We need a driverless pallet stacker for warehouse operators who run small fleets. It follows the guide wire already in their floors, both ways, and works indoors on concrete with short 5% ramps. It carries 1,200 kg at a 600 mm load centre and lifts 1,350 mm, so one load up to 1.2 m tall, pallet included, can go on another. Full lift should take no more than 20 s. Pallets are 1,219 x 1,016 mm, picked up from the 1,016 side. They have 18 mm bottom boards and 89 mm stringers, and the wrapped load can bulge to 1,080 wide.

Keep it under 3.0 m long, 1.55 m wide and 2.4 m high with the forks down, and under 1.8 t with its battery. Speed is 1.0 m/s empty and 0.8 m/s loaded. It should run six hours on a charge, at 24 V to suit the chargers on site. People walk the same aisles, so the truck must stop before anything hard on it reaches them, and its safety functions have to be PL d. The customers' own fitters look after the trucks, so whatever wears must come out with hand tools and a jack.

We'll build about 60 a year. It's a mid-priced machine: customers pay for uptime, not for looks, and we have to watch the cost of every piece. We're a steel fabrication and machine shop. There's no money for dies or casting patterns at that volume, and our plate comes 1,830 mm wide.

# The design

## What the pallet and the aisle ask

The load weighs 11.8 kN. The carriage and forks add about 205 kg, so the lift must raise 13.8 kN. The bottom boards leave a slot from 18 to 107 mm above the floor. A fork blade from 45 to 85 mm passes with 27 mm below and 22 mm above.

I estimate the truck at 1,550 kg, or 2,750 kg laden. The hard cases are a laden start on the ramp, turning the steered wheel at rest, an emergency stop, and a full load hanging on one chain.

## Carrying the load without a counterweight

| Choice | Alternative | Why it loses |
|---|---|---|
| Legs outside the pallet | Counterbalanced truck | With the axle 0.25 m from the fork heel, the load tips with 1,200 x 0.85 = 1,020 kg m. A 1.8 t truck with a 1.85 m body holds about 1,800 x 0.675 = 1,215 kg m, only 1.2 times as much before braking |
| Legs outside the pallet | Wheels under the forks | Their legs would lie above the pallet's bottom boards and stop it from rising |
| One steered drive wheel, fixed load wheels | Two differential drive wheels | The load wheels must then swivel. A 230 mm wheel needs legs over 230 wide, and 1,160 + 2 x 230 = 1,620 mm breaks the width limit |
| Short ram with chains, 1:2 | Direct ram | With 1,350 stroke it is over 1.35 m long when closed, but the lowered carriage frame ends at 0.70 m |

The legs stand 1,160 apart, 40 mm clear of the widest load on each side. The load wheels lie 1,225 mm behind the drive wheel. The rated load centre stays 132 mm inside their axle, at any height. A full 1,219 mm pallet load stops against the carriage with its centre 627 mm from the fork heel, still 105 mm inside. Two sprung castors at the front corners steady the body.

At the foot of a 5% ramp, forks first, the legs' ends keep 45 − 33.3 = 11.7 mm. Guide-wire antennas hung under the leg tips would keep only 35 − 31.5 = 3.5 mm. With the drive tyre unworn, they would touch once the load tyres had worn by 3.5 x 1,225 / 1,855 = 2.3 mm. So the tips' floors are raised by 12 mm, and the antennas sit in the recess, 47 mm above the ground. Steel stands within 5 mm of them on both sides, so they must be tested on the wire from there. The load tyres are changed at 5 mm of wear: at 11.7 x 1,225 / 1,890 = 7.6 mm the legs themselves would touch.

## Forces against what is fitted

| Axis | Needed | Available |
|---|---|---|
| Traction | Level: 2,750 x 9.81 x 0.02 x 0.125 = 67 N m; 5% ramp: 236 N m | 205 N m rated, 420 peak; gearbox 450 |
| Steering | At rest, at the gearbox's full 20 kN: 0.5 x 20,000 x √(0.1²/8) = 354 N m | 47 x 5 x 0.95 = 223 N m rated, 400 peak |
| Ram | 2 x 13.8 = 27.6 kN | 30 kN at 153 bar; relief valve at 180 bar |

The ramp exceeds the motor's continuous rating, so ramps must stay short; how long they may be must be worked out from its short-time rating.

## A drive that welding can't distort

A crossed roller ring carries the drive, and a seat pulled by welds would bind it. So the ring, gears, motor and wheel sit on a separate 18.2 mm ground plate. Its bores set both gear centres at 198 mm. Four M12 screws pull it up against four welded pads, with shims in 0.05 mm steps at each. The drive is built and run on the bench, then the chassis is lowered over it.

A 22-tooth pinion turns a 110-tooth disc. Switches trip at 93° and hard stops meet at 95°, just outside the ±90° working range.

## Mast, chains and legs

One fixed mast stage is enough: the raised carriage frame ends at 2,050 mm, below the mast's top at 2,100. Only the load backrest and the ears that hold it rise higher.

- **Mast channel**, 152.4 x 63.5 x 15.9: 11.8 kN x 0.75 m / 2 / 154,000 mm³ = 29 MPa from the load.
- **Main rollers**, 460 mm apart: 11.8 kN x 750 / 460 / 2 = 9.6 kN each from the load. A 6307 bearing is rated about 19 kN static.
- **Ram rod**, 45 mm: with one chain slack, 27.6 kN x 85 mm / 8,946 mm³ = 262 MPa in bending, plus 17 in compression. That is high, so a switch on each chain stops the pump and lowering valve. The load still hangs on the rod, so the cylinder's maker must confirm a yield point above 279 MPa.
- **Cross tube** to each leg: at an allowed 10 kN a wheel, 10 kN x 936 mm / (2 x 27,500 mm² x 9.5 mm) = 18 MPa in torsion.

Rolled channels vary, and so does the width of a welded mast. The main rollers are therefore turned to suit each mast's channels, and the side rollers sit in eccentric bushes with 2 mm of adjustment each way.

## Made from plate, sheet and bar

At 60 a year nothing repays a die or pattern.

| Pieces | Material | Process and what it asks |
|---|---|---|
| Chassis, mast, carriage | Structural steel S355, mostly 12.7 to 25.4 mm | Plasma-cut and welded; critical holes made after welding |
| Leg shells | Mild steel S235, 7.94 mm | Laser-cut and bent to R12; 1,715 mm long, so they fit across our plate |
| Covers, hood, cabinet | Mild steel S235, mostly 1.9 and 3.04 mm | Laser-cut and folded; screwed or welded |
| Drive plate | Structural steel S355 | Ground on both faces, bored in one set-up |
| Gear disc; pinion | Steel C45; alloy steel 42CrMo4 | Turned and hobbed |
| Mast rollers; sheaves | Steel C45; alloy steel 42CrMo4 | Bearing seat and groove turned in one chucking |
| Crosshead slider | Acetal | Milled |
| Bumper band | PC-ABS, 4 mm | Cut and bent hot over a form |

Forks, cylinder, hydraulic pack, chains, gearbox, motors, brake, ring, wheels, battery and controls are bought, except for one circuit board made to our drawing.

## Stopping before a hard part touches anyone

A touch on the bumper band slackens a cord and opens a safety switch. The brake gives 20 x 36 / 0.125 = 5,760 N at the tyre. Allowing for the rotor's inertia and a 70 ms delay, I estimate 0.26 m to stop empty from 1.0 m/s, and 0.30 m laden from 0.8 m/s down a 5% ramp. With its cords taut, the band leads the cabinet's front handles by about 0.32 m.

Two ultrasonic safety sensors make the truck slow to 0.3 m/s. Someone can step in too close for that, so nothing hard may stand less than 0.30 m behind the band. It would lead bumper posts 75 mm behind the body's front face by only about 0.12 m, and their outer edges by 0.07 m. The posts therefore stand 315 mm behind that face, where the band leads even those edges by 0.07 + 0.24 = 0.31 m. The castor shelves' outer front corners are cut back by 50 mm, which puts them 0.32 m behind it. So long a band is soft and may sag. Its lower edge, at 60 mm, leaves 60 − 35 = 25 mm for that at a ramp's foot. Its stiffness and the stop itself must be tested. My stopping distances start when a switch opens. How far the band yields before that, at its sides too, must be measured: beyond 10 mm, the posts must move back. Forks first the truck never exceeds 0.3 m/s, and foam bumpers on the leg tips yield 60 mm after they trip. Laden down a 5% ramp, the stop takes about 0.3²/(2 x 1.3) + 0.3 x 0.07 = 0.056 m, so that needs a trial as well. Between the legs, though, only ordinary photo-eyes in the fork tips look ahead. That gap remains. A PL d light barrier from leg tip to leg tip must close it; how to mute it for pallets but not for people has to be worked out.

## Battery, cables and hose

The battery stores 24 x 480 = 11.5 kWh. Six hours at 1.4 kW take 8.4 kWh, or 73%. It rolls in on two tracks. Jack screws press it on rubber buffers with 1.5 kN, against 400 x 2.6 = 1.04 kN in the hardest stop.

The motor's cables arch over from one clip, so they can follow the steering. The carriage cable hangs in a loop inside the mast. The lift hose bends at R105, where R100 is its limit. Leg wires pass the load wheel in a closed duct, 3 mm above the tyre.

## Assembly and service

Weld and paint the chassis, fit wheels and drive, then the pack and controllers. Cylinder, carriage, chains and forks follow, then battery, covers, tested cabinet, hood and bumper.

A load wheel drops out once its leg is jacked up, one lock screw is undone and its axle is drawn. The drive wheel comes off its hub from below, after five screws, with the chassis jacked up by a little over 250 − 45 = 205 mm. The whole drive comes out downwards, once the battery and its shelf are out and the chassis is raised by 609 − 45 = 564 mm. That needs a hoist. That misses the brief. The carriage, too, must be hoisted out through the mast's top before its main rollers can be changed. A jack alone would take a longer truck and openings in the mast, so I ask the buyer: may these two jobs need a hoist? Both stay open until the answer is in. How the chains, the brake and the 400 kg battery come out with hand tools and a jack has still to be worked out.

## Check against the brief

| Target | Result | Verdict |
|---|---|---|
| 1,200 kg at 600 mm | Stresses and bearing loads above; a full pallet's centre lies 27 mm further out | To be load-tested |
| Lift 1,350 mm, stack 1.2 m loads | The forks travel 1,350 mm; after taking up 22 mm, the pallet rises 1,328 mm, 128 mm above a 1.2 m load | Met |
| Full lift in 20 s | 1,300/100 + 50/20 = 15.5 s | Met |
| Pallet and bulging load | 22 mm over the forks, 40 mm each side | Met |
| Under 3.0 x 1.55 x 2.4 m | 2.68 x 1.38 x 2.12 m, forks down | Met |
| Under 1.8 t | 1,550 kg estimated | To be weighed |
| 1.0 and 0.8 m/s | Motor speed gives 2,750/36/60 x π x 0.25 = 1.00 m/s; 0.8 set by the speed monitor | Met |
| Short 5% ramps | The legs' ends clear the foot by 45 − 33.3 = 11.7 mm, and by 4 mm with the load tyres worn to their limit | To be tested |
| Six hours at 24 V | 73% of the battery | To be tested |
| Wire guidance both ways | Antennas under the nose and both leg tips | To be tested |
| Stop before hard contact | About 20 mm to spare at the handles and 10 mm at the posts, less the band's travel before a switch opens; 4 mm at the leg tips; no safety sensor between the legs | Missed between the legs; the front, with its sensors, and the leg tips to be tested |
| Safety functions PL d | Rated relay, encoder and sensors | Whole chain to be validated |
| Hand tools and a jack | Enough for the drive wheel and load wheels; the whole drive and the carriage need a hoist | Missed for the whole drive and the main rollers; not shown for chains, brake and battery |
| Mid-priced | No dies or patterns | Not costed; parts and hours must be priced before release |

## What holds up release

The light barrier isn't yet in the model that follows. It holds up the truck's release, and so do the buyer's answer on the hoist, the service jobs still to be worked out and the pricing.

design.py (build123d, millimetres) builds the pieces and their assembly, and ends with product, the parts list, where each made piece names the folder of its shop programs. Its other words: bodies: what moves as one, the first standing still; joins: how the copies of a body hold; joints: a tree, each at 0 in the pose drawn; stops: copies that meet at the end of a range; couples: gears, screws, belts and cables; rolls: how it runs on the floor; cables: drawn only; order: each copy with the way it comes from, and how far; show: about six seconds of the product at work; along: threaded on before the wire is fixed; carries: the load of its use; yearly: how many are made in a year; spec: the ratings, loads, sizes and flows of such a product; drives: what moves each axis; tools: tool points with their payload; unit: two parts of one bought reducer or screw. Part 1 of 6:

FILE: design.py
"""Driverless straddle pallet stacker. x runs across, y from the body's front face to the leg tips, z up."""
import math
from functools import cache

from build123d import *


# ---- Stock, in inch gauges
T_SKIN, T_SHEET, T_STRAP, T_LEG, T_PLATE, T_DECK, T_HEAVY = 1.9, 3.04, 6.35, 7.94, 12.7, 19.05, 25.4
R_SKIN, R_SHEET, R_LEG = 2, 4, 12  # inside bend radii
CLEARANCE = {3: 3.4, 4: 4.5, 5: 5.5, 6: 6.6, 8: 9, 10: 11, 12: 13.5, 16: 17.5}
PITCH = {3: 0.5, 4: 0.7, 5: 0.8, 6: 1, 8: 1.25, 10: 1.5, 12: 1.75, 16: 2, 22: 1.5}
WASHERS = {"Pinion": (8.4, 23, 4), "Barrel": (13, 35, 5), "Bracket": (8.4, 24, 2), "Shim": (13, 30, 1.5), "Stud": (16.2, 34, 1.5), "Hanger": (10.5, 28, 4), "Hood": (8.4, 23, 4)}  # bore, outside, thickness
CLINCH = {4: (5.4, 7.9, 2), 5: (6.4, 8.7, 2), 6: (8.7, 11, 4)}  # self-clinching nuts: hole, body, height
P_CLIPS, CLIP_RISE, CLIP_FOOT = {6: 11.5, 12: 13.5, 20: 15.5, 25: 17}, 2.3, 1.8  # by bundle: from its axis to the screw; under the bundle; under the screw
# Grommets: hole, bore, flange, lip, panel
GROMMETS = {"Sheet": (40, 32, 48, 2.2, T_SHEET), "Bulkhead": (50, 42, 58, 2.2, T_PLATE), "Deck": (30, 24, 37, 2.2, T_DECK), "Leg": (20, 15, 26, 2.2, T_PLATE + 9.525)}
LEAD_IN, SLIP = 1, 0.1  # a pilot or spigot is smaller than its hole by SLIP
SIDES = (-1, 1)  # copy 1 is on the left, copy 2 on the right
UP, DOWN, FRONT, BACK, LEFT, RIGHT = (0, 0, 1), (0, 0, -1), (0, -1, 0), (0, 1, 0), (-1, 0, 0), (1, 0, 0)

# ---- Body
GROUND = 45  # under the chassis
BODY_X, BODY_BACK = 475, 455
PLINTH_TOP, PLINTH_BACK = 485, 510
COVER_Z, RIM_Z = (PLINTH_TOP + 2, 790), (800, 885)
COVER_SCREWS = [(y, z) for y in (60, 370) for z in (530, 750)]
RIM_SCREWS = [(y, sum(RIM_Z) / 2) for y in (60, 370)]
NOSE_Y, NOSE_X, NOSE_Z = -45, (320, 360, 400), (130, PLINTH_TOP - T_SHEET)  # x: front face, foot of the facet, edge
NOSE_SCREWS, NOSE_PLUG_AT = [(s * 385, z) for s in SIDES for z in (170, 430)], (-295, 382)
WALL_X = BODY_X - T_SHEET
WALL_IN = WALL_X - T_LEG
WALL_Z, WALL_LUG = (440, 880), (8, 760)  # the lug round the gate's window: its front, and where it starts
SIDE_X = WALL_X + T_PLATE
BULKHEAD_Y, BULKHEAD_TOP = 405, 1020
SERVICE_WINDOWS = [(-300, 300, 145, 250), (-300, 300, 380, 455)]  # the plate between them closes the gear guard
FLOOR_W = 100
LEDGE_W, LEDGE_L, LEDGE_TOP = 38.1, 360, 640
BAY_Y = (T_PLATE + BULKHEAD_Y) / 2
SHELF_SCREWS = [(s * (WALL_IN - 25), BAY_Y + dy) for s in SIDES for dy in (-140, 140)]
SHELF_TOP = LEDGE_TOP + T_LEG
CASTOR_AT, CASTOR_TOP, CASTOR_PLATE, CASTOR_PITCH = (576, 270), 175, (110, 10), 84  # sprung, one at each front corner
CASTOR_D, CASTOR_W, CASTOR_TRAIL, CASTOR_SHELF_Y, CASTOR_SHELF_CUT = 100, 40, 32, 200, 50  # the cut keeps the shelf's corner 0.32 m behind the bumper band
SHOE, SHOE_AT, CHARGE_CONTACTOR_AT = (90, 200, 18), (-420, 250), (-445, 180)  # charging shoe
TRACK, TRACK_FLANGE, TRACK_X, TRACK_PITCH = (40, 320, 26), (52, 360, 3), 398, 342  # the battery's two roller tracks hang in the shelf
TRACK_ROLLER, TRACK_ROLLERS, TRACK_RISE = 30, 8, 8
BATTERY_Z = SHELF_TOP + TRACK_RISE
BATTERY_X, BATTERY_Y, BATTERY_TOP, BATTERY_LID = 460, (30, 404), 1055, 35
TRAY_Y = (BATTERY_Y[0] + 2, BATTERY_Y[1] - 2)
# The gate lies in a closed window of each wall. Its two jack screws press the tray on two rubber buffers with 750 N each, so it has no play;
# the hardest stop asks 1.05 kN, and each lug bears 14 kN.
GATE_Y, GATE_Z, GATE_PLAY, JACK_X, JACK_L = 21, (805, 865), 1, 445, 25
BUFFER, BUFFER_X, JACK_Z = (40, BULKHEAD_Y - TRAY_Y[1]), 345, sum(GATE_Z) / 2
BATTERY_GRIP, BATTERY_GRIP_Z = (130, 70, 40), 750
BATTERY_EYES = [(135, 1030), (340, 1030)]
CHARGE_PLUG, CHARGE_PLUG_AT = (50, 40, 20), (220, 930)
WELL_X, WELL_Y, WELL_Z, CHARGE_FUSE_AT, PILOT_Z = (-446, -385), (170, 375), 870, (-415, 305), 1005  # beside the cells, for the charging leads and their fuse
BATTERY_SOCKET, BATTERY_PLUG_AT, SOCKET_HOLES, SOCKET_SINK = (70, 100, 34), (-425, 850), [(0, -35), (0, 10)], 6
PLUG_L, PLUG_TONGUE, PLUG_HANDLE, POLE_PITCH, LEAD_Z = 80, 20, 48, 34, 1037

# ---- Legs and load wheels
LEG_IN, LEG_OUT, LEG_Y, LEG_TOP = 580, 680, (380, 2095), 250
LEG_ROOM = (LEG_IN + T_PLATE, LEG_OUT - T_LEG)
LEG_MID, LEG_GAP = sum(LEG_ROOM) / 2, LEG_ROOM[1] - LEG_ROOM[0]
LEG_WINDOWS = [(430, 50, 60, 150), (1750, 60, GROUND, 130)]  # y, width, bottom, top
LEG_EYE, LEG_EYE_Z, LEG_EYE_PITCH = (70, 125, 35), (50, 165), 44
SOLE_Y, TIP_Y, TIP_Z = (480, 1290), 1795, GROUND + 12  # the tips' floors are raised for the coils under them; 3 mm fillets leave these room
CROSS_TUBE = (152.4, 203.2, 9.525, 19)  # depth, height, wall, corner
LOAD_Y, LOAD_D, LOAD_W, LOAD_RIM = 1430, 230, 70, 180
AXLE_D, AXLE_PLAY, AXLE_L, AXLE_HEAD, AXLE_HEAD_H, AXLE_LOCK = 20, 0.04, 100, 44, 4, 16
BUSH_FLANGE, BUSH_FLANGE_H = 31, 4
CONDUIT, CONDUIT_X, CONDUIT_Y = (30, 9), LEG_ROOM[0] + 26, (540, 1690)  # it takes the leg's wires past the wheel, 3 above the tyre
ANTENNA, ANTENNA_PITCH, ANTENNA_Z = (70, 350, 22), 280, 85  # on the front plate under the nose, across the guide wire
# Forks first, the tip coils lead the load axle by 515. Wherever the truck reverses, the guide wire runs out under one leg and back under the other.
TIP_COIL, TIP_COIL_PITCH, TIP_COIL_Y, TIP_COIL_SINK = (70, 230, 10), 180, 1945, 4  # 2 inside the legs' lower edges, which clear the foot of a 5% ramp
TIP_COIL_WINDOW = (46, 130)  # it keeps the steel away from the windings
TIP_BUMPER, TIP_BUMPER_Z, TIP_BUMPER_BEVEL = (94, 80), (55, 245), 40  # width, depth
TIP_BUMPER_BACK, TIP_BUMPER_SCREWS = 4, (95, 195)

# ---- Bumper
POST_Y, POST_TOP = 315, 345  # the band leads the posts' outer edges by 0.31 m
BAND_T, BAND_Z, BAND_END, BAND_FRONT = 4, (60, 350), 370, -495  # its nose gives about 1.7 mm a newton, so 8 N in each cord draw it in by about 19
BAND_R = 565
BAND_SCREWS = [(345, z) for z in (80, 205, 325)]
STRIP_W = 40
BRACKET_SCREWS = [(-60, 160), (60, 160), (0, 130)]
BRACKET_X, BRACKET_Z, BRACKET_LIP, CORD_EYE = 80, (110, 190), 40, (60, 27)
CORD_AT = (420, 455)

STEER_Y, STEER_RANGE, STEER_STOP = 205, 90, 95
WHEEL_D, WHEEL_W, WHEEL_RIM, WHEEL_WEB = 250, 100, 200, (5, 20)
HUB_PCD, HUB_SPIGOT, HUB_D, HUB_SHAFT = 80, 50, 110, 50
SPUR_RATIO, BEVEL_RATIO, INPUT_D, CROWN_D = 4, 9, 30, 162
LAY_X = INPUT_D * (1 + SPUR_RATIO) / 2
GEARBOX_TOP, GEARBOX_FLANGE, GEARBOX_D, GEARBOX_X, GEARBOX_BOSS = 276, 14, 280, (58, 122), 190
GEARBOX_PCD, GEARBOX_ANGLES = 250, (60, 110, 155, 205, 250, 300)
MODULE, DISC_TEETH, PINION_TEETH, BACKLASH = 3, 110, 22, 0.15
DISC_H, DISC_FACE, DISC_LAND, DISC_BORE, DISC_PILOT = 27, 25, 210, 95, 3
DISC_SINK = (17.5, 11)  # counterbores for M10
RING_BORE, RING_OD, RING_H, RING_TRACK, RING_ROLLER = 160, 295, 35, 227.5, 14
RING_INNER_PCD, RING_OUTER_PCD, RING_SCREWS, RING_SINK = 184, 270, 12, (17.5, 10.8)
RING_Z = GEARBOX_TOP + DISC_H
DOWEL, DOWEL_OUT, DOWEL_PLAY = (12, 30), 12, 0.05  # three of them centre the ring, and so set both meshes
DECK_Z = RING_Z + RING_H
DECK_TOP = DECK_Z + T_DECK
# The whole drive is built on a ground plate. It is screwed up against four pads, on shims, so no weld's pull reaches the ring.
DRIVE_X, DRIVE_Y, DRIVE_T, DRIVE_HOLE, DRIVE_GAP = (-200, 228), (16, 402), 18.2, 245, 3
DRIVE_TOP = DECK_Z + DRIVE_T
# The screw holes of the drive pads and the ledges are drilled after welding, from jigs.
PAD, PAD_SCREW, PAD_X = (60, 40), 22, (165, 60)  # width, reach; the screw from its wall; front pads, rear pads
PAD_Z = DRIVE_TOP + WASHERS["Shim"][2]
MOTOR_D, MOTOR_L, MOTOR_SHAFT, MOTOR_STUB, STUB_PLAY = 150, 220, 20, 45, 2
MOTOR_EAR, MOTOR_EAR_H, MOTOR_FLOAT = 26, 12, 0.5  # it hangs by four ears on the inner race; the gear disc only pilots it
BRAKE_D, BRAKE_L, BRAKE_PCD, BRAKE_DISC, BRAKE_HUB, BRAKE_LEVER = 128, 48.4, 112, 9, 34, 115
ENCODER_PLAY = 0.02  # on its shaft, and in both bearing seats for the retaining compound
ENCODER_D, ENCODER_H, ENCODER_TABS, ENCODER_BORE, ENCODER_COLLAR = 40, 26, 52, 12, (24, 9)
KEY_W, KEY_TOP = 6, 12.8  # DIN 6885 on a 20 mm shaft
STUB_KEY, STUB_KEY_L = (4, 7.8), 20  # DIN 6885 on the 12 mm stub that drives the safety encoder
CENTRES = MODULE * (DISC_TEETH + PINION_TEETH) / 2
PINION_ANGLE = 11 * 360 / DISC_TEETH
PINION_X, PINION_Y = CENTRES * math.cos(math.radians(PINION_ANGLE)), STEER_Y + CENTRES * math.sin(math.radians(PINION_ANGLE))
PINION_Z, PINION_H, PINION_BORE = GEARBOX_TOP - 2, 30, 20
STEER_MOTOR_D, STEER_MOTOR_L, STEER_FLANGE, STEER_PCD, STEER_NOSE = 84, 235, (122, 10), 104, 50
BLOCK_D, BLOCK_L, BLOCK_FLANGE, BLOCK_FLANGE_H, BLOCK_PCD, BLOCK_LIP = 40, 45, 69, 9, 54, (23, 5)
SENSE_GEAR_H, SENSE_HUB, SENSE_HUB_H, SENSE_GEAR_Z = 16, 30, 14, GEARBOX_TOP + 4
SENSE_SHAFT_Z, SENSE_COLLAR = (SENSE_GEAR_Z - SENSE_HUB_H, 402), 15.5
SENSE_SEATS = (DRIVE_TOP - BLOCK_L + BLOCK_LIP[1], DRIVE_TOP + BLOCK_FLANGE_H - 9)  # undersides of its two bearings
ARM_FOOT, ARM_W, ARM_REACH, ARM_Z = (70, 77, 101), 30, 175, (32, 42)  # foot: width, from and to the axis
LUG, LUG_H, LUG_R = 25.4, 26, 138
SWITCH, SWITCH_HOLES, SWITCH_FACE = (25, 56, 10), (8, 22), 16  # its screws lie to one side of its middle, its sensing face to the other
STEER_SWITCH_X, STEER_TRIP = 168, 93  # at this angle the arm's edge passes the face, 4 above it
STEER_SWITCH_Y = round(STEER_Y + ARM_W / 2 + STEER_SWITCH_X * math.tan(math.radians(STEER_TRIP - 90))) - SWITCH_FACE
GUARD_X, GUARD_Y, GUARD_Z, GUARD_BORE, GUARD_SCREW = (1, 232, 262), 191, 254, 288, (249, 120)  # x: seam, wall, end of the lip

# ---- Mast and lift
MAST_X, MAST_TOP = 380, 2100
CHANNEL_D, CHANNEL_W, CHANNEL_T = 152.4, 63.5, 15.875
MAST_FRONT = BULKHEAD_Y + T_PLATE
TIE_BACK = MAST_FRONT + T_PLATE
MAST_Y = MAST_FRONT + CHANNEL_D / 2
MAST_IN, WEB_X = MAST_X - CHANNEL_W, MAST_X - CHANNEL_T
TIE_H, TIE_Z, TIE_SCREW, TIE_SWITCH_X = 150, (50, 1150, 1670, 1940), (301, 44), 262
GUARD_LAP, GUARD_GROMMET_Z = 15, 1095
HOOD_X, HOOD_Y, HOOD_H = 435, (215, 610), 210
HOOD_TOP = MAST_TOP + T_SHEET
HOOD_NOTCH = (335, 45)  # in its back, for the raised carriage: half width, what is left above
HOOD_SCREWS = [(s * (MAST_X - CHANNEL_T / 2), MAST_Y + dy) for s in SIDES for dy in (-50, 50)]
HOOD_SLOT = (17, 11)  # for a mast 4 too wide or narrow
HOOD_PLUG, HOOD_PLUG_AT = (25, 15, 18), (0, 420)  # head, height, hole
LAMP_AT, LAMP_Z, LAMP_BASE, LAMP_LENS, LAMP_PITCH = (380, 330), 1895, (85, 40), (40, 100), 56
LIFT, LIFT_POSE = 1350, 100  # the forks' travel, enough to set one load on another
RAM_POSE = LIFT_POSE / 2
RIB_X, RIB_Z, FOOT_Z, BRIDGE_Z = 124, (215, 1000), 330, 925
BARREL_D, BARREL_BORE, BARREL_L, BARREL_SPIGOT, ROD_D, PISTON_H, BARREL_END = 63, 50, 815, (30, 24), 45, 50, 40  # the rated load on one chain bends the rod with 262 MPa
BARREL_Z = FOOT_Z + T_HEAVY
RIB_HOLE = 40  # for the hose
HOSE_D, HOSE_R = 15, 105  # DN6 with G 1/4 swivels, 400 bar; it may be bent no tighter than R100
SADDLE_BACK = MAST_Y + BARREL_D / 2 + 1  # the saddle and its strap only keep the barrel from leaning
CLAMP_X, CLAMP_SCREW_X = 58, 45
SHEAVE_X, SHEAVE_Z, SHEAVE_TREAD, SHEAVE_D, SHEAVE_FLANGE = 85, 1235, 96, 114, 5  # ram right in
CHAIN_H = 12  # leaf chain BL444, 101 pitches
CHAIN_R = (SHEAVE_TREAD + CHAIN_H) / 2
CROSSHEAD_D, CROSSHEAD_X, CROSSHEAD_SOCKET, CROSSHEAD_TOP, CROSSHEAD_SCREW = 82, 42, 40, 38, 25
GUIDE_BAR, GUIDE_Z = (T_HEAVY, T_DECK), (1200, 2030)  # on the mast's ties; it keeps the crosshead from swaying and turning
SLIDER, SLIDER_Y, SLIDER_PLAY, SLIDER_R = (76, 25), (-60, 25), 0.5, 8.5  # width, height; from the ram's axis
CHAIN_KEEPER = (210, 50)  # it lies 3 above the chains, which would have to rise 9 to leave their sheaves
SLACK_Z, SLACK_SWITCH = 1100, (36, 40)  # a plunger bears on each chain's standing part
ANCHOR_HEAD, ANCHOR_STUD, TAKE_UP = (24, 22, 34), 95, 25  # its two anchors take up 3.9% of a chain
SPLIT_PIN_HOLE, SPLIT_PIN_END = 4, 6  # ISO 1234 4 x 25 through each anchor's stud; from the stud's end
SPLIT_PIN_OPENED_D = 3.6  # diameter over both legs
SPLIT_PIN_OPENED_L = 25  # length from the eye's foot to the end of the short leg
SPLIT_PIN_OPENED_C = 7.1  # width of the eye
SPLIT_PIN_OPENED_B = 8  # height of the eye
SPLIT_PIN_OPENED_A = 4  # the long leg beyond the short one
SPLIT_PIN_OPENED_PIN = 16  # diameter of the pin or bolt that it goes through
SPLIT_PIN_OPENED_OPEN = 60  # angle by which each leg is bent
PACK_AT, PACK_BLOCK, PACK_MOTOR, PACK_TANK, PACK_PITCH = (320, 205), (130, 60, 135), (112, 160), (130, 162, 180), 82  # the stroke takes 1.33 l of the 3 l in its tank
PACK_SADDLE, PACK_SADDLE_Y, PACK_SADDLE_TOP = (100, 52), -75, 128  # on its motor, for the pump's contactor
REEL, REEL_AT = (56, 60, 50), (-209, 275)  # draw-wire encoder

# ---- Rollers and sheaves share one bearing and its circlips
BEARINGS = {"6307": (35, 80, 21), "6205": (25, 52, 15), "6001": (12, 28, 8)}
CORNERS = {"6307": 1.5, "6205": 1, "6001": 0.3}
SEAT_GRIP, BORE_GRIP = 0.01, 0.025  # k5 on shafts and N7 in bores, for bearings of clearance C4; shoulders and circlips locate every ring
SHAFT_CLIPS = {35: (33, 1.5, 3.9, 5.6, 5, 5, 2.5)}  # DIN 471: groove, thickness, width, lug, lug width, gap, plier hole
BORE_CLIP = (83.5, 2.5, 7, 8.5, 10, 3)  # DIN 472 for 80: groove, thickness, width, lug, gap, plier hole
RING_W, RING_LIP, RING_LIP_D = 32, 3, 72
SHOULDER_D, STUB_END = 44, 5
# Each set of rollers is turned to 0.65 under the measured track of its mast. They stand 5 off the webs, and their chamfer clears the roots.
ROLLER_D, ROLLER_X, ROLLER_CHAMFER = 120, 330, 4  # x: the bearing's inner side

# ---- Carriage, at the bottom of its travel
FRAME_X, FRAME_Y, FRAME_Z = 320, 575, (85, 700)
FRAME_BACK = FRAME_Y + T_DECK
FRAME_WINDOWS = [(-215, 215, 310, 610)]
CHEEK_X, CHEEK_Y, CHEEK_Z, ROLLER_Z = 245, 445, (100, 690), (165, 625)
CHEEK_OUT, CHEEK_CORNER = CHEEK_X + T_HEAVY, 15
LIFT_TRIP = 10  # so far from each end of the travel, the cheek's edge passes a switch's face
LIFT_SWITCHES = [(0, CHEEK_Z[0] + CHEEK_CORNER + LIFT_TRIP + SWITCH_FACE), (3, CHEEK_Z[1] - CHEEK_CORNER + LIFT - LIFT_TRIP + SWITCH_FACE)]  # tie, height
STUB_SPIGOT, WIRE_EYE_AT = 35, (465, 420)
# The side rollers are KR 35 track rollers in eccentric bushes. These are turned to leave 0.4 a side, in a mast up to 4 too wide or narrow.
SIDE_ROLLER, SIDE_WASHER, SIDE_STUD, SIDE_THREAD, STUD_Z = (35, 18), (27.6, 0.8), (16, 32.5), 17, (215, 670)
ECCENTRIC_D, ECCENTRIC_THROW, ECCENTRIC_HEX, ECCENTRIC_L = 25, 2, (31.75, 3.5), 18.5
STUD_X = MAST_IN - SIDE_ROLLER[0] / 2 - 0.4
STOP_BLOCK, STOP_PITCH = (90, 40), 50
ANCHOR_LUG, ANCHOR_LUG_Z = (46, 531), 250  # width, front edge
REST_TUBE, REST_Z = (63.5, 6.35, 12), 140
FORK_W, FORK_T, FORK_L, FORK_TOP, FORK_EYE = 100, 40, 1150, 85, 70
FORK_BACK = FRAME_BACK + REST_TUBE[0]
HEEL_Y = FORK_BACK + FORK_T
SHAFT_D, SHAFT_HOLE, SHAFT_Y, SHAFT_Z, SHAFT_X = 38.1, 38.5, FORK_BACK + FORK_T / 2, 560, FRAME_X - 1
SHAFT_LEAD, KEEPER, KEEPER_PITCH = 3, (50, 100), 76  # a keeper plate on each ear shuts the shaft in
EAR_X, EAR_Z, EAR_BACK, BACKREST_Z = FRAME_X - T_HEAVY, (480, 635), 715, (620, 900)
FORK_X = EAR_X - FORK_W / 2  # a collar holds each fork against its ear
COLLAR_D, COLLAR_W = 63, 20
PALLET_EYE = (30, 28, 30)
TIP_EYE, TIP_EYE_PITCH, TIP_EYE_SINK, TIP_POCKET, TIP_SKIN, FORK_DUCT = (20, 40, 9), 24, 3.2, (24, 160), 5, (7, 10)  # the duct: its bore, and how far under the blade's top

# ---- Cabinet
CABINET_X, CABINET_Y, CABINET_Z, CABINET_LIP = 285, (10, MAST_FRONT - T_STRAP), (1150, 1885), 245
HANGER_X, HANGER_H, HANGER_SLOT = 320, 60, (19, 13)  # the slots take up the welded mast's tolerance
DOOR_X, DOOR_Z, DOOR_POST, DOOR_RAIL = 240, (1145, 1885), (50.8, 38.1), 19.05
POST_WALL, POST_CORNER, RAIL_WALL, RAIL_CORNER = 4.76, 7, 3.175, 5
DOOR_Y = CABINET_Y[0] - DOOR_POST[1]
DOOR_MID = DOOR_Y + DOOR_POST[1] / 2
RAIL_Z = (DOOR_Z[0], 1690, DOOR_Z[1] - DOOR_RAIL)
HINGE_AT, HINGE_Z, HINGE_L, HINGE_T, HINGE_D, HINGE_PIN, DOOR_SWING = (297, CABINET_Y[0]), (1260, 1770), 50, 3, 10, 5, 95
HINGE_SCREW_Y, HINGE_PITCH = (CABINET_Y[0] + 27, DOOR_MID), 30  # on the cabinet, on the door
LATCH_AT, LATCH_CAM, LATCH_NOTCH = (-DOOR_X - DOOR_POST[0] / 2, 1505), (22, 12, 4), 16  # a quarter turn; its tongue's reach, width and thickness
LATCH_BODY, LATCH_NUT = (16, 14, 22), (19, 5)  # diameter, across flats, length; across flats, height
LATCH_HOLE, LATCH_ACCESS = (14.2, 16.3, 4), 30  # width, height, corner
LATCH_SQUARE, LATCH_BACK = 6, DOOR_POST[1] + T_SHEET
STRIP_Z, SEAM = (1450, 1565), 1  # the operator panel
PANELS = {"lower": (RAIL_Z[0] + DOOR_RAIL + SEAM, STRIP_Z[0] - SEAM), "operator": STRIP_Z, "middle": (STRIP_Z[1] + SEAM, RAIL_Z[1] - SEAM), "top": (RAIL_Z[1] + DOOR_RAIL + SEAM, RAIL_Z[2] - SEAM)}
PANEL_FLANGE, PANEL_EDGE = 34, 22
BUTTON_D, BUTTON_HOLE, BUTTON_NUT = 22, 22.5, (28, 6)  # IEC 60947-5-1 22 mm mounting
DISPLAY_AT, STOP_AT, NUMBER_AT, KEYS_AT = (-180, 1505), (-120, 1505), (0, 1535), [(110, 1505), (175, 1505)]
SIDE_STOP_AT, VENT_AT, VENT, VENT_HOLE, VENT_PITCH = (175, 1385), (190, 1270), (150, 120, 8), 92, 130
KEY_SWITCH_AT, KEY_NOTCH = (175, 1500), (3.2, 13)  # off, automatic and manual, on the right side
HORN_AT, HORN_D, HORN_L, HORN_PITCH = (-230, 45), 105, 130, (70, 60)
PENDANT_AT, PENDANT, AERIAL_AT, AERIAL_H = (110, 60), (205, 95, 30), (210, 160), 120
ROOF_GROMMET, MAGNET, MAGNET_X = (60, 275), (40, 6), 70
CRADLE_X, CRADLE_Y, CRADLE_RAIL = 415, (10, 80, 290), (225, 320)
CRADLE_Z = CABINET_Z[0] - T_LEG
CRADLE_SCREWS = [(s * 250, y) for s in SIDES for y in (50, 255)]
HANDLE_X, HANDLE_Y, HANDLE_Z, HANDLE_RISER = 300, -130, (1090, 1115), (230, 275)
SCOUT, SCOUT_AT, SCOUT_PITCH = (60, 95, 45), (380, 45), 40  # obstacle sensors
SCOUT_TILT = 35  # they look down past the band, at the floor ahead of it
HARNESS_AT, GROMMET_HOLE = (175, 360), GROMMETS["Sheet"][0]

# ---- Electrics, with the width, length, height and place of each unit
FOOT_T, FOOT_L = 3, 14
SINK_X, SINK_Y = (-425, -205), (22, 396)
SINK_SCREWS = [(-412, 255), (-222, 34), (-412, 384), (-222, 384)]
SINK_TOP, FUSE = DECK_TOP + T_LEG, (56, 24, 30)
MAIN_FUSE, MAIN_FUSE_AT, BAY_FAN_AT = (34, 100, 36), (-408, 690), (0, 575)  # both on the bulkhead's back
POWER_UNITS = {"Traction controller": ((122, 178, 62), [(-362, 128)]), "Steering controller": ((76, 110, 45), [(-252, 118)]),
               "Contactor": ((52, 64, 80), [(-375, 285), (-313, 285)]), "Junction box": ((50, 140, 26), [(-248, 280)]),
               "Steering fuse": (FUSE, [(-372, 364)]), "Control fuse": (FUSE, [(-308, 364)])}
GLANDS = [(x, y) for y in range(-60, 61, 15) for x in (-13, 13)]  # on a junction box
RIGHT_JUNCTION_AT = (415, 215)
MOUNT_X, MOUNT_Z, ISOLATOR = 235, (1215, 1850), (25, 20)
MOUNT_Y = CABINET_Y[1] - T_SHEET - ISOLATOR[1] - T_LEG
ISOLATORS = [(s * 212, z) for s in SIDES for z in (1250, 1820)]
CONTROL_UNITS = {"Vehicle computer": ((220, 150, 65), [(-75, 1730)]), "Radio modem": ((76, 110, 32), [(130, 1740)]),
                 "Guidance unit": ((100, 120, 45), [(-165, 1520)]), "Converter": ((64, 130, 38), [(-55, 1520)])}
TERMINALS = {"Traction controller": (5, 1), "Steering controller": (3, 1), "Vehicle computer": (0, 6), "Radio modem": (1, 1), "Guidance unit": (0, 3), "Converter": (0, 1)}  # studs, sockets
STUD_H, SOCKET_H, CONTACTOR_STUDS, FUSE_STUDS = 12, 8, [(0, -18), (0, 18)], [(-15, 0), (15, 0)]
SAFETY_RELAY, TERMINAL_ROW = (135, 100, 110, 18), (80, 62, 55, 10)  # width, length, height, poles
# The signal terminals have two decks and 100 circuits. Each cable ends in a keyed plug of its own, of so many poles.
SIGNAL_ROW, SIGNAL_PITCH, SIGNAL_PLUG = (175, 70, 50), 3.5, (18, 16)
FIELD_PLUGS = {"left harness": 34, "left chain": 4, "left sensor": 6, "right sensor": 6, "right chain": 4, "carriage": 6, "top switch": 4, "right harness": 30}
CABINET_PLUGS = {"supply": 4, "relay": 48, "guidance": 16, "coils": 8, "computer": 18, "brake": 2}
BOARD_PLUGS = {"stop loop": (-30, -43), "supply": (20, -43), "computer": (55, -43), "coils": (-38, 43), "signals": (24, 43), "brake": (57, 43)}
BOARD, BOARD_T, BOARD_AT, BOARD_HOLES, STANDOFF = (160, 100), 1.6, (115, 1530), [(x, y) for x in (-75, 0, 75) for y in (-45, 45)], (4.2, 16)
DIN_L, DIN_Z, DIN_SCREW_X = 440, 1350, 210  # EN 60715 rail, 35 x 7.5
RELAY_X, TERMINALS_X, SIGNALS_X = -132, -22, 109
POWER_HOLE, HARNESS_HOLE, HOSE_HOLE, LEG_HOLE, REEL_HOLE = (BATTERY_PLUG_AT[0], 560), (175, 560), (228, 410), (440, 147), (-212, 410)  # x, z
BULKHEAD_HOLES = [POWER_HOLE, HOSE_HOLE, REEL_HOLE, *[(s * HARNESS_HOLE[0], HARNESS_HOLE[1]) for s in SIDES]]
DECK_CABLE_HOLE, SHOE_CABLE_Y = (445, 340), 280
DECK_HOLES = [(-DECK_CABLE_HOLE[0], SHOE_CABLE_Y), *[(s * DECK_CABLE_HOLE[0], DECK_CABLE_HOLE[1]) for s in SIDES]]
# Clips, by their bundle and its x and z. The screw is to the right of an upright bundle, and under a level one.
LOOP_X, HARNESS_CLIP_Z = 222, 790
FRONT_CLIP, PUMP_CLIPS = (25, 0, 470), [(25, x, 490) for x in (-190, 0)]
BACK_CLIPS = [(20, -HARNESS_HOLE[0], HARNESS_CLIP_Z), (12, HARNESS_HOLE[0], HARNESS_CLIP_Z), (6, 160, 300)]
TIE_CLIPS, CARRIAGE_CLIPS = [(6, 140, 30), (6, LOOP_X, 90)], [(6, LOOP_X, 650), (6, 180, 200)]

# ---- The load
PALLET, PALLET_Y, BOARD_H = (1016, 1219), 720, 18
TIERS = [(540, 1330, 500), (520, 1270, 520)]  # half width, length, height
ROLL, ROLL_AT = (255, 155), (-330, 1290)


# ---- Features that many pieces share
def rect(u0, u1, v0, v1, radius=0, mode=Mode.ADD):
    """A rectangle by its edges, in the open sketch."""
    with Locations(((u0 + u1) / 2, (v0 + v1) / 2)):
        if radius:
            RectangleRounded(abs(u1 - u0), abs(v1 - v0), radius, mode=mode)
        else:
            Rectangle(abs(u1 - u0), abs(v1 - v0), mode=mode)


def holes(d, *points):
    """Round holes in the open sketch."""
    with Locations(*points):
        Circle(d / 2, mode=Mode.SUBTRACT)


def block(x0, x1, y0, y1, z0, z1, mode=Mode.ADD):
    """A box by its faces, in the open part."""
    with Locations(((x0 + x1) / 2, (y0 + y1) / 2, (z0 + z1) / 2)):
        Box(abs(x1 - x0), abs(y1 - y0), abs(z1 - z0), mode=mode)


def rod(d, start, end, at=((0, 0),), plane=Plane.XY, mode=Mode.ADD):
    """Round bars or bores square to a plane, from start to end along its normal, in the open part."""
    with Locations(*[plane.location * Pos(u, v, (start + end) / 2) for u, v in at]):
        Cylinder(d / 2, abs(end - start), mode=mode)


def bore(d, start, end, at=((0, 0),), plane=Plane.XY):
    rod(d, start, end, at, plane, Mode.SUBTRACT)


def lead_in(d, z, way=1):
    """Chamfers the mouth of a bore on the z axis, in the open part; the bore opens toward `way`."""
    revolve(half_section((0, z), (d / 2 + LEAD_IN, z), (d / 2, z - way * LEAD_IN), (0, z - way * LEAD_IN)), Axis.Z, mode=Mode.SUBTRACT)


def blind_thread(d, depth, at, plane):
    """Tapped holes under a plane, drilled three pitches deeper."""
    bore(d, 0, -depth, at, plane)
    bore(d - PITCH[d], 0, -depth - 3 * PITCH[d], at, plane)


def circle_of(pcd, angles, centre=(0, 0)):
    return [(centre[0] + pcd / 2 * math.cos(math.radians(a)), centre[1] + pcd / 2 * math.sin(math.radians(a))) for a in angles]


def both(x, *rest):
    return [(s * x, *rest) for s in SIDES]


def half_section(*points):
    """The (radius, z) outline of a turned piece, ready to revolve about z."""
    with BuildSketch(Plane.XZ) as outline:
        Polygon(*points, align=None)
    return outline.sketch


def bent(points, t, radius):
    """The section of a bent sheet: the points run along one face, and the sheet lies to their left."""
    near = [Vector(p) for p in points]
    ways = [(b - a).normalized() for a, b in zip(near, near[1:])]
    lefts = [Vector(-w.Y, w.X) for w in ways]
    shifts = [lefts[0], *[(a + b) / (1 + a.dot(b)) for a, b in zip(lefts, lefts[1:])], lefts[-1]]
    far = [p + s * t for p, s in zip(near, shifts)]
    with BuildSketch() as section:
        Polygon(*[(p.X, p.Y) for p in near + far[::-1]], align=None)
        for k in range(1, len(near) - 1):
            outer, inner = (near[k], far[k]) if ways[k - 1].cross(ways[k]).Z > 0 else (far[k], near[k])
            fillet(section.vertices().sort_by_distance(outer)[0], radius + t)
            fillet(section.vertices().sort_by_distance(inner)[0], radius)
    return section.sketch


def box_section(w, h, wall, corner):
    with BuildSketch() as section:
        RectangleRounded(w, h, corner)
        RectangleRounded(w - 2 * wall, h - 2 * wall, corner - wall, mode=Mode.SUBTRACT)
    return section.sketch


def gear_outline(teeth):
    """Involute teeth of 20 degrees, the first on +x."""
    pitch = MODULE * teeth / 2
    base, root, tip = pitch * math.cos(math.radians(20)), pitch - 1.25 * MODULE, pitch + MODULE
    involute = lambda r: math.tan(math.acos(base / r)) - math.acos(base / r)
    half = lambda r: (math.pi * MODULE / 2 - BACKLASH) / (2 * pitch) + involute(pitch) - involute(max(r, base))
    polar = lambda r, a: (r * math.cos(a), r * math.sin(a))
    start, step = max(base, root), 2 * math.pi / teeth
    radii = (start, (2 * start + tip) / 3 + 0.4, tip)
    edges = []
    for a in (k * step for k in range(teeth)):
        for s in SIDES:
            edges.append(Edge.make_three_point_arc(*[polar(r, a + s * half(r)) for r in radii]))
            if start > root:
                edges.append(Edge.make_line(polar(root, a + s * half(root)), polar(start, a + s * half(root))))
        edges.append(Edge.make_three_point_arc(*[polar(tip, a + s * half(tip)) for s in (-1, 0, 1)]))
        edges.append(Edge.make_three_point_arc(polar(root, a + half(root)), polar(root, a + step / 2), polar(root, a + step - half(root))))
    return Face(Wire(edges))


def feet(size):
    """The screw holes of a boxed unit, on the feet at its two ends."""
    w, length, _ = size
    return [(x, s * (length + FOOT_L) / 2) for s in SIDES for x in ((-w / 2 + 10, w / 2 - 10) if w > 90 else (0,))]


def feet_of(units):
    return [(x + u, y + v) for size, places in units.values() for x, y in places for u, v in feet(size)]


def clip_holes(clips):
    return [(x + P_CLIPS[d], z) for d, x, z in clips]


def across_at(y):
    """The plane through y that looks to the front."""
    return Plane.XZ.offset(-y)


RING_OUTER_HOLES = circle_of(RING_OUTER_PCD, range(0, 360, 360 // RING_SCREWS))
RING_INNER_HOLES = circle_of(RING_INNER_PCD, range(15, 360, 360 // RING_SCREWS))
ARM_HOLES = circle_of(RING_INNER_PCD, (255, 285))
MOTOR_HOLES = circle_of(RING_INNER_PCD, (45, 135, 225, 315))
GEARBOX_HOLES = circle_of(GEARBOX_PCD, GEARBOX_ANGLES)
BRAKE_HOLES = circle_of(BRAKE_PCD, (90, 210, 330))
HUB_HOLES = circle_of(HUB_PCD, range(90, 450, 72))
STEER_HOLES = circle_of(STEER_PCD, (0, 90, 180, 270))
BLOCK_HOLES = circle_of(BLOCK_PCD, (45, 135, 225, 315))
TAB_HOLES = both(ENCODER_TABS / 2, 0)
STEER_SWITCH_HOLES = [(s * STEER_SWITCH_X, STEER_SWITCH_Y - v) for s in SIDES for v in SWITCH_HOLES]
DOWEL_HOLES = circle_of(RING_OD + DOWEL[0] + DOWEL_PLAY, (105, 225, 345), (0, STEER_Y))
GUARD_HOLES = [(s * GUARD_SCREW[0], STEER_Y + u * GUARD_SCREW[1]) for s in SIDES for u in SIDES]
CHARGE_CONTACTOR_HOLES = [(CHARGE_CONTACTOR_AT[0] + u, CHARGE_CONTACTOR_AT[1] + v) for u, v in feet(POWER_UNITS["Contactor"][0])]
JUNCTION_HOLES = [(RIGHT_JUNCTION_AT[0] + u, RIGHT_JUNCTION_AT[1] + v) for u, v in feet(POWER_UNITS["Junction box"][0])]
PUMP_CONTACTOR_HOLES = [(v, PACK_SADDLE_Y + u) for u, v in feet(POWER_UNITS["Contactor"][0])]
CHARGE_FUSE_HOLES = [(CHARGE_FUSE_AT[0] + u, CHARGE_FUSE_AT[1] + v) for u, v in feet(MAIN_FUSE)]
PACK_HOLES = [(PACK_AT[0] + s * PACK_PITCH / 2, PACK_AT[1]) for s in SIDES]
SHOE_HOLES = [(SHOE_AT[0], SHOE_AT[1] + s * 85) for s in SIDES]
LEG_EYE_HOLES = [(y + s * LEG_EYE_PITCH / 2, LEG_EYE_Z[1]) for y, *_ in LEG_WINDOWS for s in SIDES]
HORN_HOLES = [(s * HORN_PITCH[0] / 2, HORN_PITCH[1]) for s in SIDES]
PAD_HOLES = [*both(PAD_X[0], T_PLATE + PAD_SCREW), *both(PAD_X[1], BULKHEAD_Y - PAD_SCREW)]
LUG_HOLES = [tuple(Vector(s * (ARM_W + LUG) / 2, -LUG_R).rotate(Axis.Z, s * STEER_STOP) + Vector(0, STEER_Y))[:2] for s in SIDES]
CASTOR_HOLES = [(s * CASTOR_PITCH / 2, u * CASTOR_PITCH / 2) for s in SIDES for u in SIDES]
TRACK_HOLES = [(0, s * TRACK_PITCH / 2) for s in SIDES]
TIP_COIL_HOLES = [(0, s * TIP_COIL_PITCH / 2) for s in SIDES]
TIP_EYE_HOLES = [(0, s * TIP_EYE_PITCH / 2) for s in SIDES]
KEEPER_HOLES = [(0, s * KEEPER_PITCH / 2) for s in SIDES]
CABINET_HINGE_HOLES, DOOR_HINGE_HOLES = [[(y, z + s * HINGE_PITCH / 2) for z in HINGE_Z for s in SIDES] for y in HINGE_SCREW_Y]
POLES = [BATTERY_PLUG_AT[0] + s * POLE_PITCH / 2 for s in SIDES]  # minus, plus
STOP_Z = (ROLLER_Z[0] - ROLLER_D / 2 - STOP_BLOCK[1] / 2, ROLLER_Z[1] + LIFT + ROLLER_D / 2 + STOP_BLOCK[1] / 2)


# ======== Chassis: one weldment of S355 plate, and of S235 where it is bent; MIG fillets
def make_bulkhead():
    with BuildPart() as plate:
        with BuildSketch(Plane.XZ):
            rect(-WALL_X, WALL_X, GROUND, BULKHEAD_TOP)
            for s in SIDES:
                rect(s * 215, s * 300, 630, 960, 25, Mode.SUBTRACT)  # air for the battery
            holes(GROMMETS["Bulkhead"][0], *BULKHEAD_HOLES)
            holes(GROMMETS["Leg"][0], *both(*LEG_HOLE))
            holes(5, *clip_holes(BACK_CLIPS), *[(x, z - P_CLIPS[d]) for d, x, z in PUMP_CLIPS])
            holes(5, *[(x + u, z + v) for points, (x, z) in ((SOCKET_HOLES, BATTERY_PLUG_AT), (feet(MAIN_FUSE), MAIN_FUSE_AT), (feet(REEL), REEL_AT)) for u, v in points])
            rect(-WALL_X, -MAST_X - 5, BULKHEAD_TOP - 30, BULKHEAD_TOP, mode=Mode.SUBTRACT)  # for the battery's leads
            with Locations(BAY_FAN_AT):
                RectangleRounded(VENT_HOLE, VENT_HOLE, 3, mode=Mode.SUBTRACT)
                with GridLocations(VENT_PITCH, 0, 2, 1):
                    Circle(4 / 2, mode=Mode.SUBTRACT)
        extrude(amount=-T_PLATE)
    return plate.part


def make_side_plate():
    with BuildPart() as plate:
        with BuildSketch(Plane.YZ):
            rect(0, PLINTH_BACK, GROUND, PLINTH_TOP)
            rect(MAST_FRONT, PLINTH_BACK, GROUND, GROUND + CROSS_TUBE[1], mode=Mode.SUBTRACT)  # it sits on the cross tube
        extrude(amount=T_PLATE / 2, both=True)
    return plate.part


def make_front_plate():
    with BuildPart() as plate:
        with BuildSketch(Plane.XZ):
            rect(-WALL_X, WALL_X, GROUND, PLINTH_TOP)
            for window in SERVICE_WINDOWS:
                rect(*window, 20, Mode.SUBTRACT)
            holes(BUTTON_HOLE, *both(*CORD_AT))
            holes(6, *NOSE_SCREWS, *both(ANTENNA_PITCH / 2, ANTENNA_Z))
            holes(16, (0, ANTENNA_Z))
            holes(5, *clip_holes([FRONT_CLIP]))
        extrude(amount=-T_PLATE)
    return plate.part


def make_drive_deck():
    """Left of the drive plate; it carries the controllers."""
    with BuildPart() as deck:
        with BuildSketch():
            rect(-WALL_X, DRIVE_X[0] - DRIVE_GAP, T_PLATE, BULKHEAD_Y)
            holes(GROMMETS["Deck"][0], *DECK_HOLES[:2])
            holes(6, *SINK_SCREWS)
            holes(5, *GUARD_HOLES[:2])
        extrude(amount=T_DECK)
    return deck.part


def make_pump_deck():
    with BuildPart() as deck:
        with BuildSketch():
            rect(DRIVE_X[1] + DRIVE_GAP, WALL_X, T_PLATE, BULKHEAD_Y)
            holes(GROMMETS["Deck"][0], *DECK_HOLES[2:])
            holes(5, *JUNCTION_HOLES, *GUARD_HOLES[2:])
            holes(CLEARANCE[10], *PACK_HOLES)
        extrude(amount=T_DECK)
    return deck.part


def make_drive_pad():
    width, reach = PAD
    with BuildPart() as pad:  # z is its screw's axis, and its wall lies toward -y
        with BuildSketch():
            rect(-width / 2, width / 2, -PAD_SCREW, reach - PAD_SCREW)
            holes(CLEARANCE[12], (0, 0))
        extrude(amount=T_DECK)
    return pad.part


def make_castor_shelf():
    with BuildPart() as shelf:
        with BuildSketch():
            Polygon((SIDE_X, CASTOR_SHELF_Y), (LEG_OUT - T_PLATE - CASTOR_SHELF_CUT, CASTOR_SHELF_Y), (LEG_OUT - T_PLATE, CASTOR_SHELF_Y + CASTOR_SHELF_CUT),
                    (LEG_OUT - T_PLATE, LEG_Y[0] - T_PLATE), (SIDE_X, LEG_Y[0] - T_PLATE), align=None)
            holes(CLEARANCE[10], *[(CASTOR_AT[0] + x, CASTOR_AT[1] + y) for x, y in CASTOR_HOLES])
        extrude(amount=T_PLATE / 2, both=True)
    return shelf.part


def make_floor_plate():
    with BuildPart() as plate:
        with BuildSketch():
            rect(-WALL_X, FLOOR_W - WALL_X, T_PLATE, BULKHEAD_Y)
            holes(6, *SHOE_HOLES)
            holes(5, *CHARGE_CONTACTOR_HOLES)
            holes(32, SHOE_AT)
        extrude(amount=T_PLATE / 2, both=True)
    return plate.part


def make_battery_wall():
    with BuildPart() as wall:
        with BuildSketch(Plane.YZ):
            rect(T_PLATE, BULKHEAD_Y, *WALL_Z)
            rect(WALL_LUG[0], T_PLATE, WALL_LUG[1], WALL_Z[1])
            rect(GATE_Y, GATE_Y + T_LEG + GATE_PLAY, GATE_Z[0], GATE_Z[1] + GATE_PLAY, mode=Mode.SUBTRACT)
            holes(6, *COVER_SCREWS, *RIM_SCREWS)
        extrude(amount=T_LEG / 2, both=True)
    return wall.part


def make_ledge():
    with BuildPart() as ledge:
        with BuildSketch():
            rect(-LEDGE_W, 0, -LEDGE_L / 2, LEDGE_L / 2)
            holes(8, *[(x - WALL_IN, y - BAY_Y) for x, y in SHELF_SCREWS if x > 0])
        extrude(amount=-T_DECK)
    return ledge.part


def make_cross_tube():
    depth, height, wall, corner = CROSS_TUBE
    with BuildPart() as tube:
        with BuildSketch(Plane.YZ):
            add(box_section(depth, height, wall, corner))
        extrude(amount=LEG_IN - MAST_X)
        bore(GROMMETS["Leg"][0], depth / 2 - wall, depth / 2, [(LEG_HOLE[0] - MAST_X, 0)], Plane.XZ)
    return tube.part


def make_leg_front():
    with BuildPart() as plate:
        with BuildSketch(Plane.XZ):
            Rectangle(LEG_OUT - T_PLATE - SIDE_X, LEG_TOP - GROUND)
        extrude(amount=T_PLATE)
    return plate.part


def make_leg_plate():
    with BuildPart() as plate:
        with BuildSketch(Plane.YZ):
            rect(*LEG_Y, GROUND, LEG_TOP - T_LEG)
            holes(AXLE_D, (LOAD_Y, LOAD_D / 2))
            holes(GROMMETS["Bulkhead"][0], (MAST_Y, LEG_HOLE[1]))  # the leg's wires
        extrude(amount=T_PLATE / 2, both=True)
    return plate.part


def make_right_leg_shell():
    with BuildPart() as shell:
        with BuildSketch(across_at(LEG_Y[0])):
            add(bent([(0, GROUND), (0, LEG_TOP), (LEG_IN - LEG_OUT, LEG_TOP)], T_LEG, R_LEG))
        extrude(amount=LEG_Y[0] - LEG_Y[1])
        with BuildSketch(Plane.YZ):
            for y, width, bottom, top in LEG_WINDOWS:
                rect(y - width / 2, y + width / 2, bottom if bottom > GROUND else 0, top, 6)
            with Locations((LOAD_Y, LOAD_D / 2)):
                Circle(AXLE_D / 2)
            with Locations((LOAD_Y, LOAD_D / 2 + AXLE_LOCK)):
                Circle(5 / 2)
            with Locations(*LEG_EYE_HOLES):
                Circle(CLEARANCE[5] / 2)
        extrude(amount=-T_LEG, mode=Mode.SUBTRACT)
    return shell.part


def make_left_leg_shell():
    right = make_right_leg_shell()
    with BuildPart() as shell:
        mirror(right, about=Plane.YZ)
    return shell.part


def make_leg_sole():
    with BuildPart() as sole:
        with BuildSketch():
            rect(-LEG_GAP / 2, LEG_GAP / 2, *SOLE_Y)
        extrude(amount=T_LEG)
    return sole.part

def make_leg_tip():
    with BuildPart() as tip:
        with BuildSketch(Plane.YZ):
            add(bent([(TIP_Y, TIP_Z), (LEG_Y[1], TIP_Z), (LEG_Y[1], LEG_TOP - T_LEG)], T_LEG, R_LEG))
        extrude(amount=LEG_GAP / 2, both=True)
        with BuildSketch(across_at(LEG_Y[1])):  # its top corners clear the shell's bend
            with Locations(*both(LEG_GAP / 2, LEG_TOP - T_LEG)):
                Rectangle(R_LEG, R_LEG, rotation=45)
        extrude(amount=T_LEG, mode=Mode.SUBTRACT)
        bore(5, TIP_Z, TIP_Z + T_LEG, [(x, TIP_COIL_Y + y) for x, y in TIP_COIL_HOLES])
        with BuildSketch(Plane.XY.offset(TIP_Z)):
            with Locations((0, TIP_COIL_Y)):
                RectangleRounded(*TIP_COIL_WINDOW, 10)
        extrude(amount=T_LEG, mode=Mode.SUBTRACT)
        bore(6, 0, T_LEG, [(0, z) for z in TIP_BUMPER_SCREWS], across_at(LEG_Y[1]))
        bore(16, 0, T_LEG, [(0, LEG_HOLE[1])], across_at(LEG_Y[1]))
    return tip.part


def make_leg_conduit():
    """A channel, deburred at both ends, that the shell's top closes to a straight duct."""
    half, depth = CONDUIT[0] / 2, CONDUIT[1]
    with BuildPart() as conduit:  # its edges lie on z = 0
        with BuildSketch(across_at(CONDUIT_Y[0])):
            add(bent([(-half, 0), (-half, -depth), (half, -depth), (half, 0)], T_SKIN, R_SKIN))
        extrude(amount=CONDUIT_Y[0] - CONDUIT_Y[1])
    return conduit.part


def make_bumper_post():
    with BuildPart() as post:
        with BuildSketch(Plane.YZ):
            rect(POST_Y, LEG_Y[0], GROUND, POST_TOP, 3)
            holes(8, *BAND_SCREWS)
        extrude(amount=T_PLATE / 2, both=True)
    return post.part


# ======== Mast, welded to the chassis
def make_mast_channel():
    with BuildPart() as channel:  # its back lies on y = 0
        with BuildSketch():
            rect(-CHANNEL_D / 2, CHANNEL_D / 2, 0, CHANNEL_W)
            rect(CHANNEL_T - CHANNEL_D / 2, CHANNEL_D / 2 - CHANNEL_T, CHANNEL_T, CHANNEL_W, mode=Mode.SUBTRACT)
        extrude(amount=MAST_TOP - GROUND)
        bore(CLEARANCE[10], 0, -CHANNEL_T, both(STOP_PITCH / 2, STOP_Z[1] - GROUND), Plane.XZ)
        blind_thread(8, 18, [(y - MAST_Y, MAST_X + x) for x, y in HOOD_SCREWS if x < 0], Plane.XY.offset(MAST_TOP - GROUND))
    return channel.part


def make_mast_tie():
    with BuildPart() as tie:
        with BuildSketch(Plane.XZ):
            rect(-MAST_IN, MAST_IN, 0, TIE_H)
            holes(10, *both(*TIE_SCREW))
            holes(5, *sorted({(TIE_SWITCH_X, z - TIE_Z[k] + v) for k, z in LIFT_SWITCHES for v in SWITCH_HOLES}), *clip_holes(TIE_CLIPS))
        extrude(amount=-T_PLATE)
    return tie.part


def make_guide_bar():
    with BuildPart() as bar:
        with BuildSketch():
            Rectangle(*GUIDE_BAR)
        extrude(amount=GUIDE_Z[1] - GUIDE_Z[0])
    return bar.part


def mast_guard(above):
    """It closes the mast's front between a tie and the next."""
    with BuildPart() as guard:
        with BuildSketch(Plane.XZ):
            rect(-MAST_IN, MAST_IN, TIE_Z[above] + TIE_H, TIE_Z[above + 1])
        extrude(amount=-T_SKIN)
    return guard.part


def make_cable_guard():
    """It keeps hands from the sheaves between the bulkhead and the next tie."""
    with BuildPart() as guard:
        with BuildSketch(Plane.XZ):
            rect(-MAST_IN, MAST_IN, BULKHEAD_TOP - GUARD_LAP, TIE_Z[1])
            holes(GROMMET_HOLE, *both(HARNESS_AT[0], GUARD_GROMMET_Z))
            holes(BUTTON_HOLE, *both(SHEAVE_X, SLACK_Z))
        extrude(amount=-T_SHEET)
    return guard.part


def make_lower_mast_guard():
    return mast_guard(1)


def make_upper_mast_guard():
    return mast_guard(2)


def make_mast_rib():
    with BuildPart() as rib:
        with BuildSketch(Plane.YZ):
            Polygon((MAST_FRONT, RIB_Z[0]), (MAST_FRONT + 20, RIB_Z[0]), (SADDLE_BACK, FOOT_Z - 15), (SADDLE_BACK, RIB_Z[1] - 30), (SADDLE_BACK - 30, RIB_Z[1]), (MAST_FRONT, RIB_Z[1]), align=None)
            holes(RIB_HOLE, (MAST_Y, HOSE_HOLE[1]))
        extrude(amount=T_PLATE / 2, both=True)
    return rib.part


def make_cylinder_foot():
    with BuildPart() as foot:
        with BuildSketch():
            rect(-RIB_X, RIB_X, MAST_FRONT, SADDLE_BACK)
            holes(BARREL_SPIGOT[0], (0, MAST_Y))
        extrude(amount=T_HEAVY)
    return foot.part


def make_cylinder_bridge():
    half = SADDLE_BACK - MAST_Y
    with BuildPart() as bridge:
        with BuildSketch():
            rect(-RIB_X, RIB_X, MAST_FRONT, SADDLE_BACK)
            holes(2 * half, (0, MAST_Y))
            rect(-half, half, MAST_Y, SADDLE_BACK, mode=Mode.SUBTRACT)
            holes(CLEARANCE[16], *both(SHEAVE_X, MAST_Y - CHAIN_R))
        extrude(amount=T_HEAVY)
        blind_thread(8, 20, both(CLAMP_SCREW_X, 0), Plane((0, SADDLE_BACK, T_HEAVY / 2), RIGHT, BACK))
    return bridge.part


def make_cylinder_clamp():
    with BuildPart() as clamp:
        with BuildSketch(Plane.XZ):
            RectangleRounded(2 * CLAMP_X, 30, 4)
            holes(CLEARANCE[8], *both(CLAMP_SCREW_X, 0))
        extrude(amount=-T_LEG)
    return clamp.part


def make_bottom_stop():
    with BuildPart() as stop:
        with BuildSketch(Plane.YZ):
            Rectangle(*STOP_BLOCK)
        extrude(amount=T_HEAVY / 2, both=True)
    return stop.part


def make_top_stop():
    with BuildPart() as stop:
        with BuildSketch(Plane.YZ):
            Rectangle(*STOP_BLOCK)
            holes(10, *both(STOP_PITCH / 2, 0))
        extrude(amount=T_HEAVY / 2, both=True)
    return stop.part


def make_lamp_bracket():
    with BuildPart() as bracket:
        with BuildSketch():
            rect(-LAMP_BASE[0] / 2, LAMP_BASE[0] / 2, -LAMP_BASE[0] / 2, MAST_FRONT - LAMP_AT[1], 4)
            holes(CLEARANCE[5], *both(LAMP_PITCH / 2, 0))
            holes(16, (0, 0))
        extrude(amount=T_LEG)
    return bracket.part


def make_hood():
    (y0, y1), turn, gap = HOOD_Y, R_SHEET + T_SHEET, 0.5
    with BuildPart() as hood:  # a tray folded from one blank; its top lies on z = 0
        with BuildSketch(Plane.YZ):
            add(bent([(y1, -HOOD_H), (y1, 0), (y0, 0), (y0, -HOOD_H)], T_SHEET, R_SHEET))
        extrude(amount=HOOD_X - turn - T_SHEET, both=True)
        with BuildSketch(across_at(y0 + turn + T_SHEET)):
            add(bent([(HOOD_X, -HOOD_H), (HOOD_X, 0), (-HOOD_X, 0), (-HOOD_X, -HOOD_H)], T_SHEET, R_SHEET))
        extrude(amount=y0 - y1 + 2 * (turn + T_SHEET))
        for y in (y0, y1 - T_SHEET):  # below the reliefs the flanges close the corners
            block(-HOOD_X, HOOD_X, y, y + T_SHEET, -HOOD_H, -turn - T_SHEET)
        for s in SIDES:
            block(s * HOOD_X, s * (HOOD_X - T_SHEET), y0 + T_SHEET + gap, y1 - T_SHEET - gap, -HOOD_H, -turn - T_SHEET)
        block(-HOOD_NOTCH[0], HOOD_NOTCH[0], y1 - T_SHEET, y1, -HOOD_H, -HOOD_NOTCH[1], Mode.SUBTRACT)
        with BuildSketch():
            with Locations(*HOOD_SCREWS):
                SlotOverall(*HOOD_SLOT)
        extrude(amount=-T_SHEET, mode=Mode.SUBTRACT)
        bore(HOOD_PLUG[2], 0, -T_SHEET, [HOOD_PLUG_AT])
    return hood.part


# ======== Covers and bumper
def wrap_round_body(heights, screws):
    with BuildPart() as wrap:
        with BuildSketch(Plane.XY.offset(heights[0])):
            add(bent([(-BODY_X, BODY_BACK), (-BODY_X, 0), (BODY_X, 0), (BODY_X, BODY_BACK)], T_SHEET, R_SHEET))
        extrude(amount=heights[1] - heights[0])
        bore(CLEARANCE[6], -BODY_X, BODY_X, screws, Plane.YZ)
    return wrap.part


def make_body_cover():
    """Like the rim band it is bent 0 to 1 over its width, and so slides on."""
    return wrap_round_body(COVER_Z, COVER_SCREWS)


def make_rim_band():
    return wrap_round_body(RIM_Z, RIM_SCREWS)


def make_nose_cover():
    face, foot, edge = NOSE_X
    with BuildPart() as nose:
        with BuildSketch(Plane.XY.offset(NOSE_Z[0])):
            add(bent([(-edge, -T_SHEET), (-foot, -T_SHEET), (-face, NOSE_Y), (face, NOSE_Y), (foot, -T_SHEET), (edge, -T_SHEET)], T_SHEET, R_SHEET))
        extrude(amount=NOSE_Z[1] - NOSE_Z[0])
        bore(CLEARANCE[6], 0, T_SHEET, NOSE_SCREWS, Plane.XZ)
        bore(HOOD_PLUG[2], 0, -T_SHEET, [NOSE_PLUG_AT], across_at(NOSE_Y))
    return nose.part


def make_nose_cap():
    face, foot, _ = NOSE_X
    with BuildPart() as cap:
        with BuildSketch():
            Polygon((-foot, -0.5), (-foot, -T_SHEET), (-face, NOSE_Y), (face, NOSE_Y), (foot, -T_SHEET), (foot, -0.5), align=None)
        extrude(amount=T_SHEET)
    return cap.part


def make_battery_shelf():
    with BuildPart() as shelf:
        with BuildSketch():
            rect(2 - WALL_IN, WALL_IN - 2, T_PLATE - 2, BULKHEAD_Y - 2, 8)
            with Locations(*both(TRACK_X, BAY_Y)):
                Rectangle(TRACK[0] + 1, TRACK[1] + 1, mode=Mode.SUBTRACT)
            holes(6, *[p for _, y in TRACK_HOLES for p in both(TRACK_X, BAY_Y + y)])
        extrude(amount=-T_LEG)
        with Locations(*SHELF_SCREWS):
            CounterSinkHole(CLEARANCE[8] / 2, 9, counter_sink_angle=90)
    return shelf.part


def make_battery_gate():
    """It slides through the windows of the battery walls. Its jack screws clamp it there, and the rim band shuts both its ends in."""
    with BuildPart() as gate:
        with BuildSketch(Plane.XZ):
            rect(1 - WALL_X, WALL_X - 1, *GATE_Z)
            holes(10, *both(JACK_X, JACK_Z))
        extrude(amount=-T_LEG)
    return gate.part
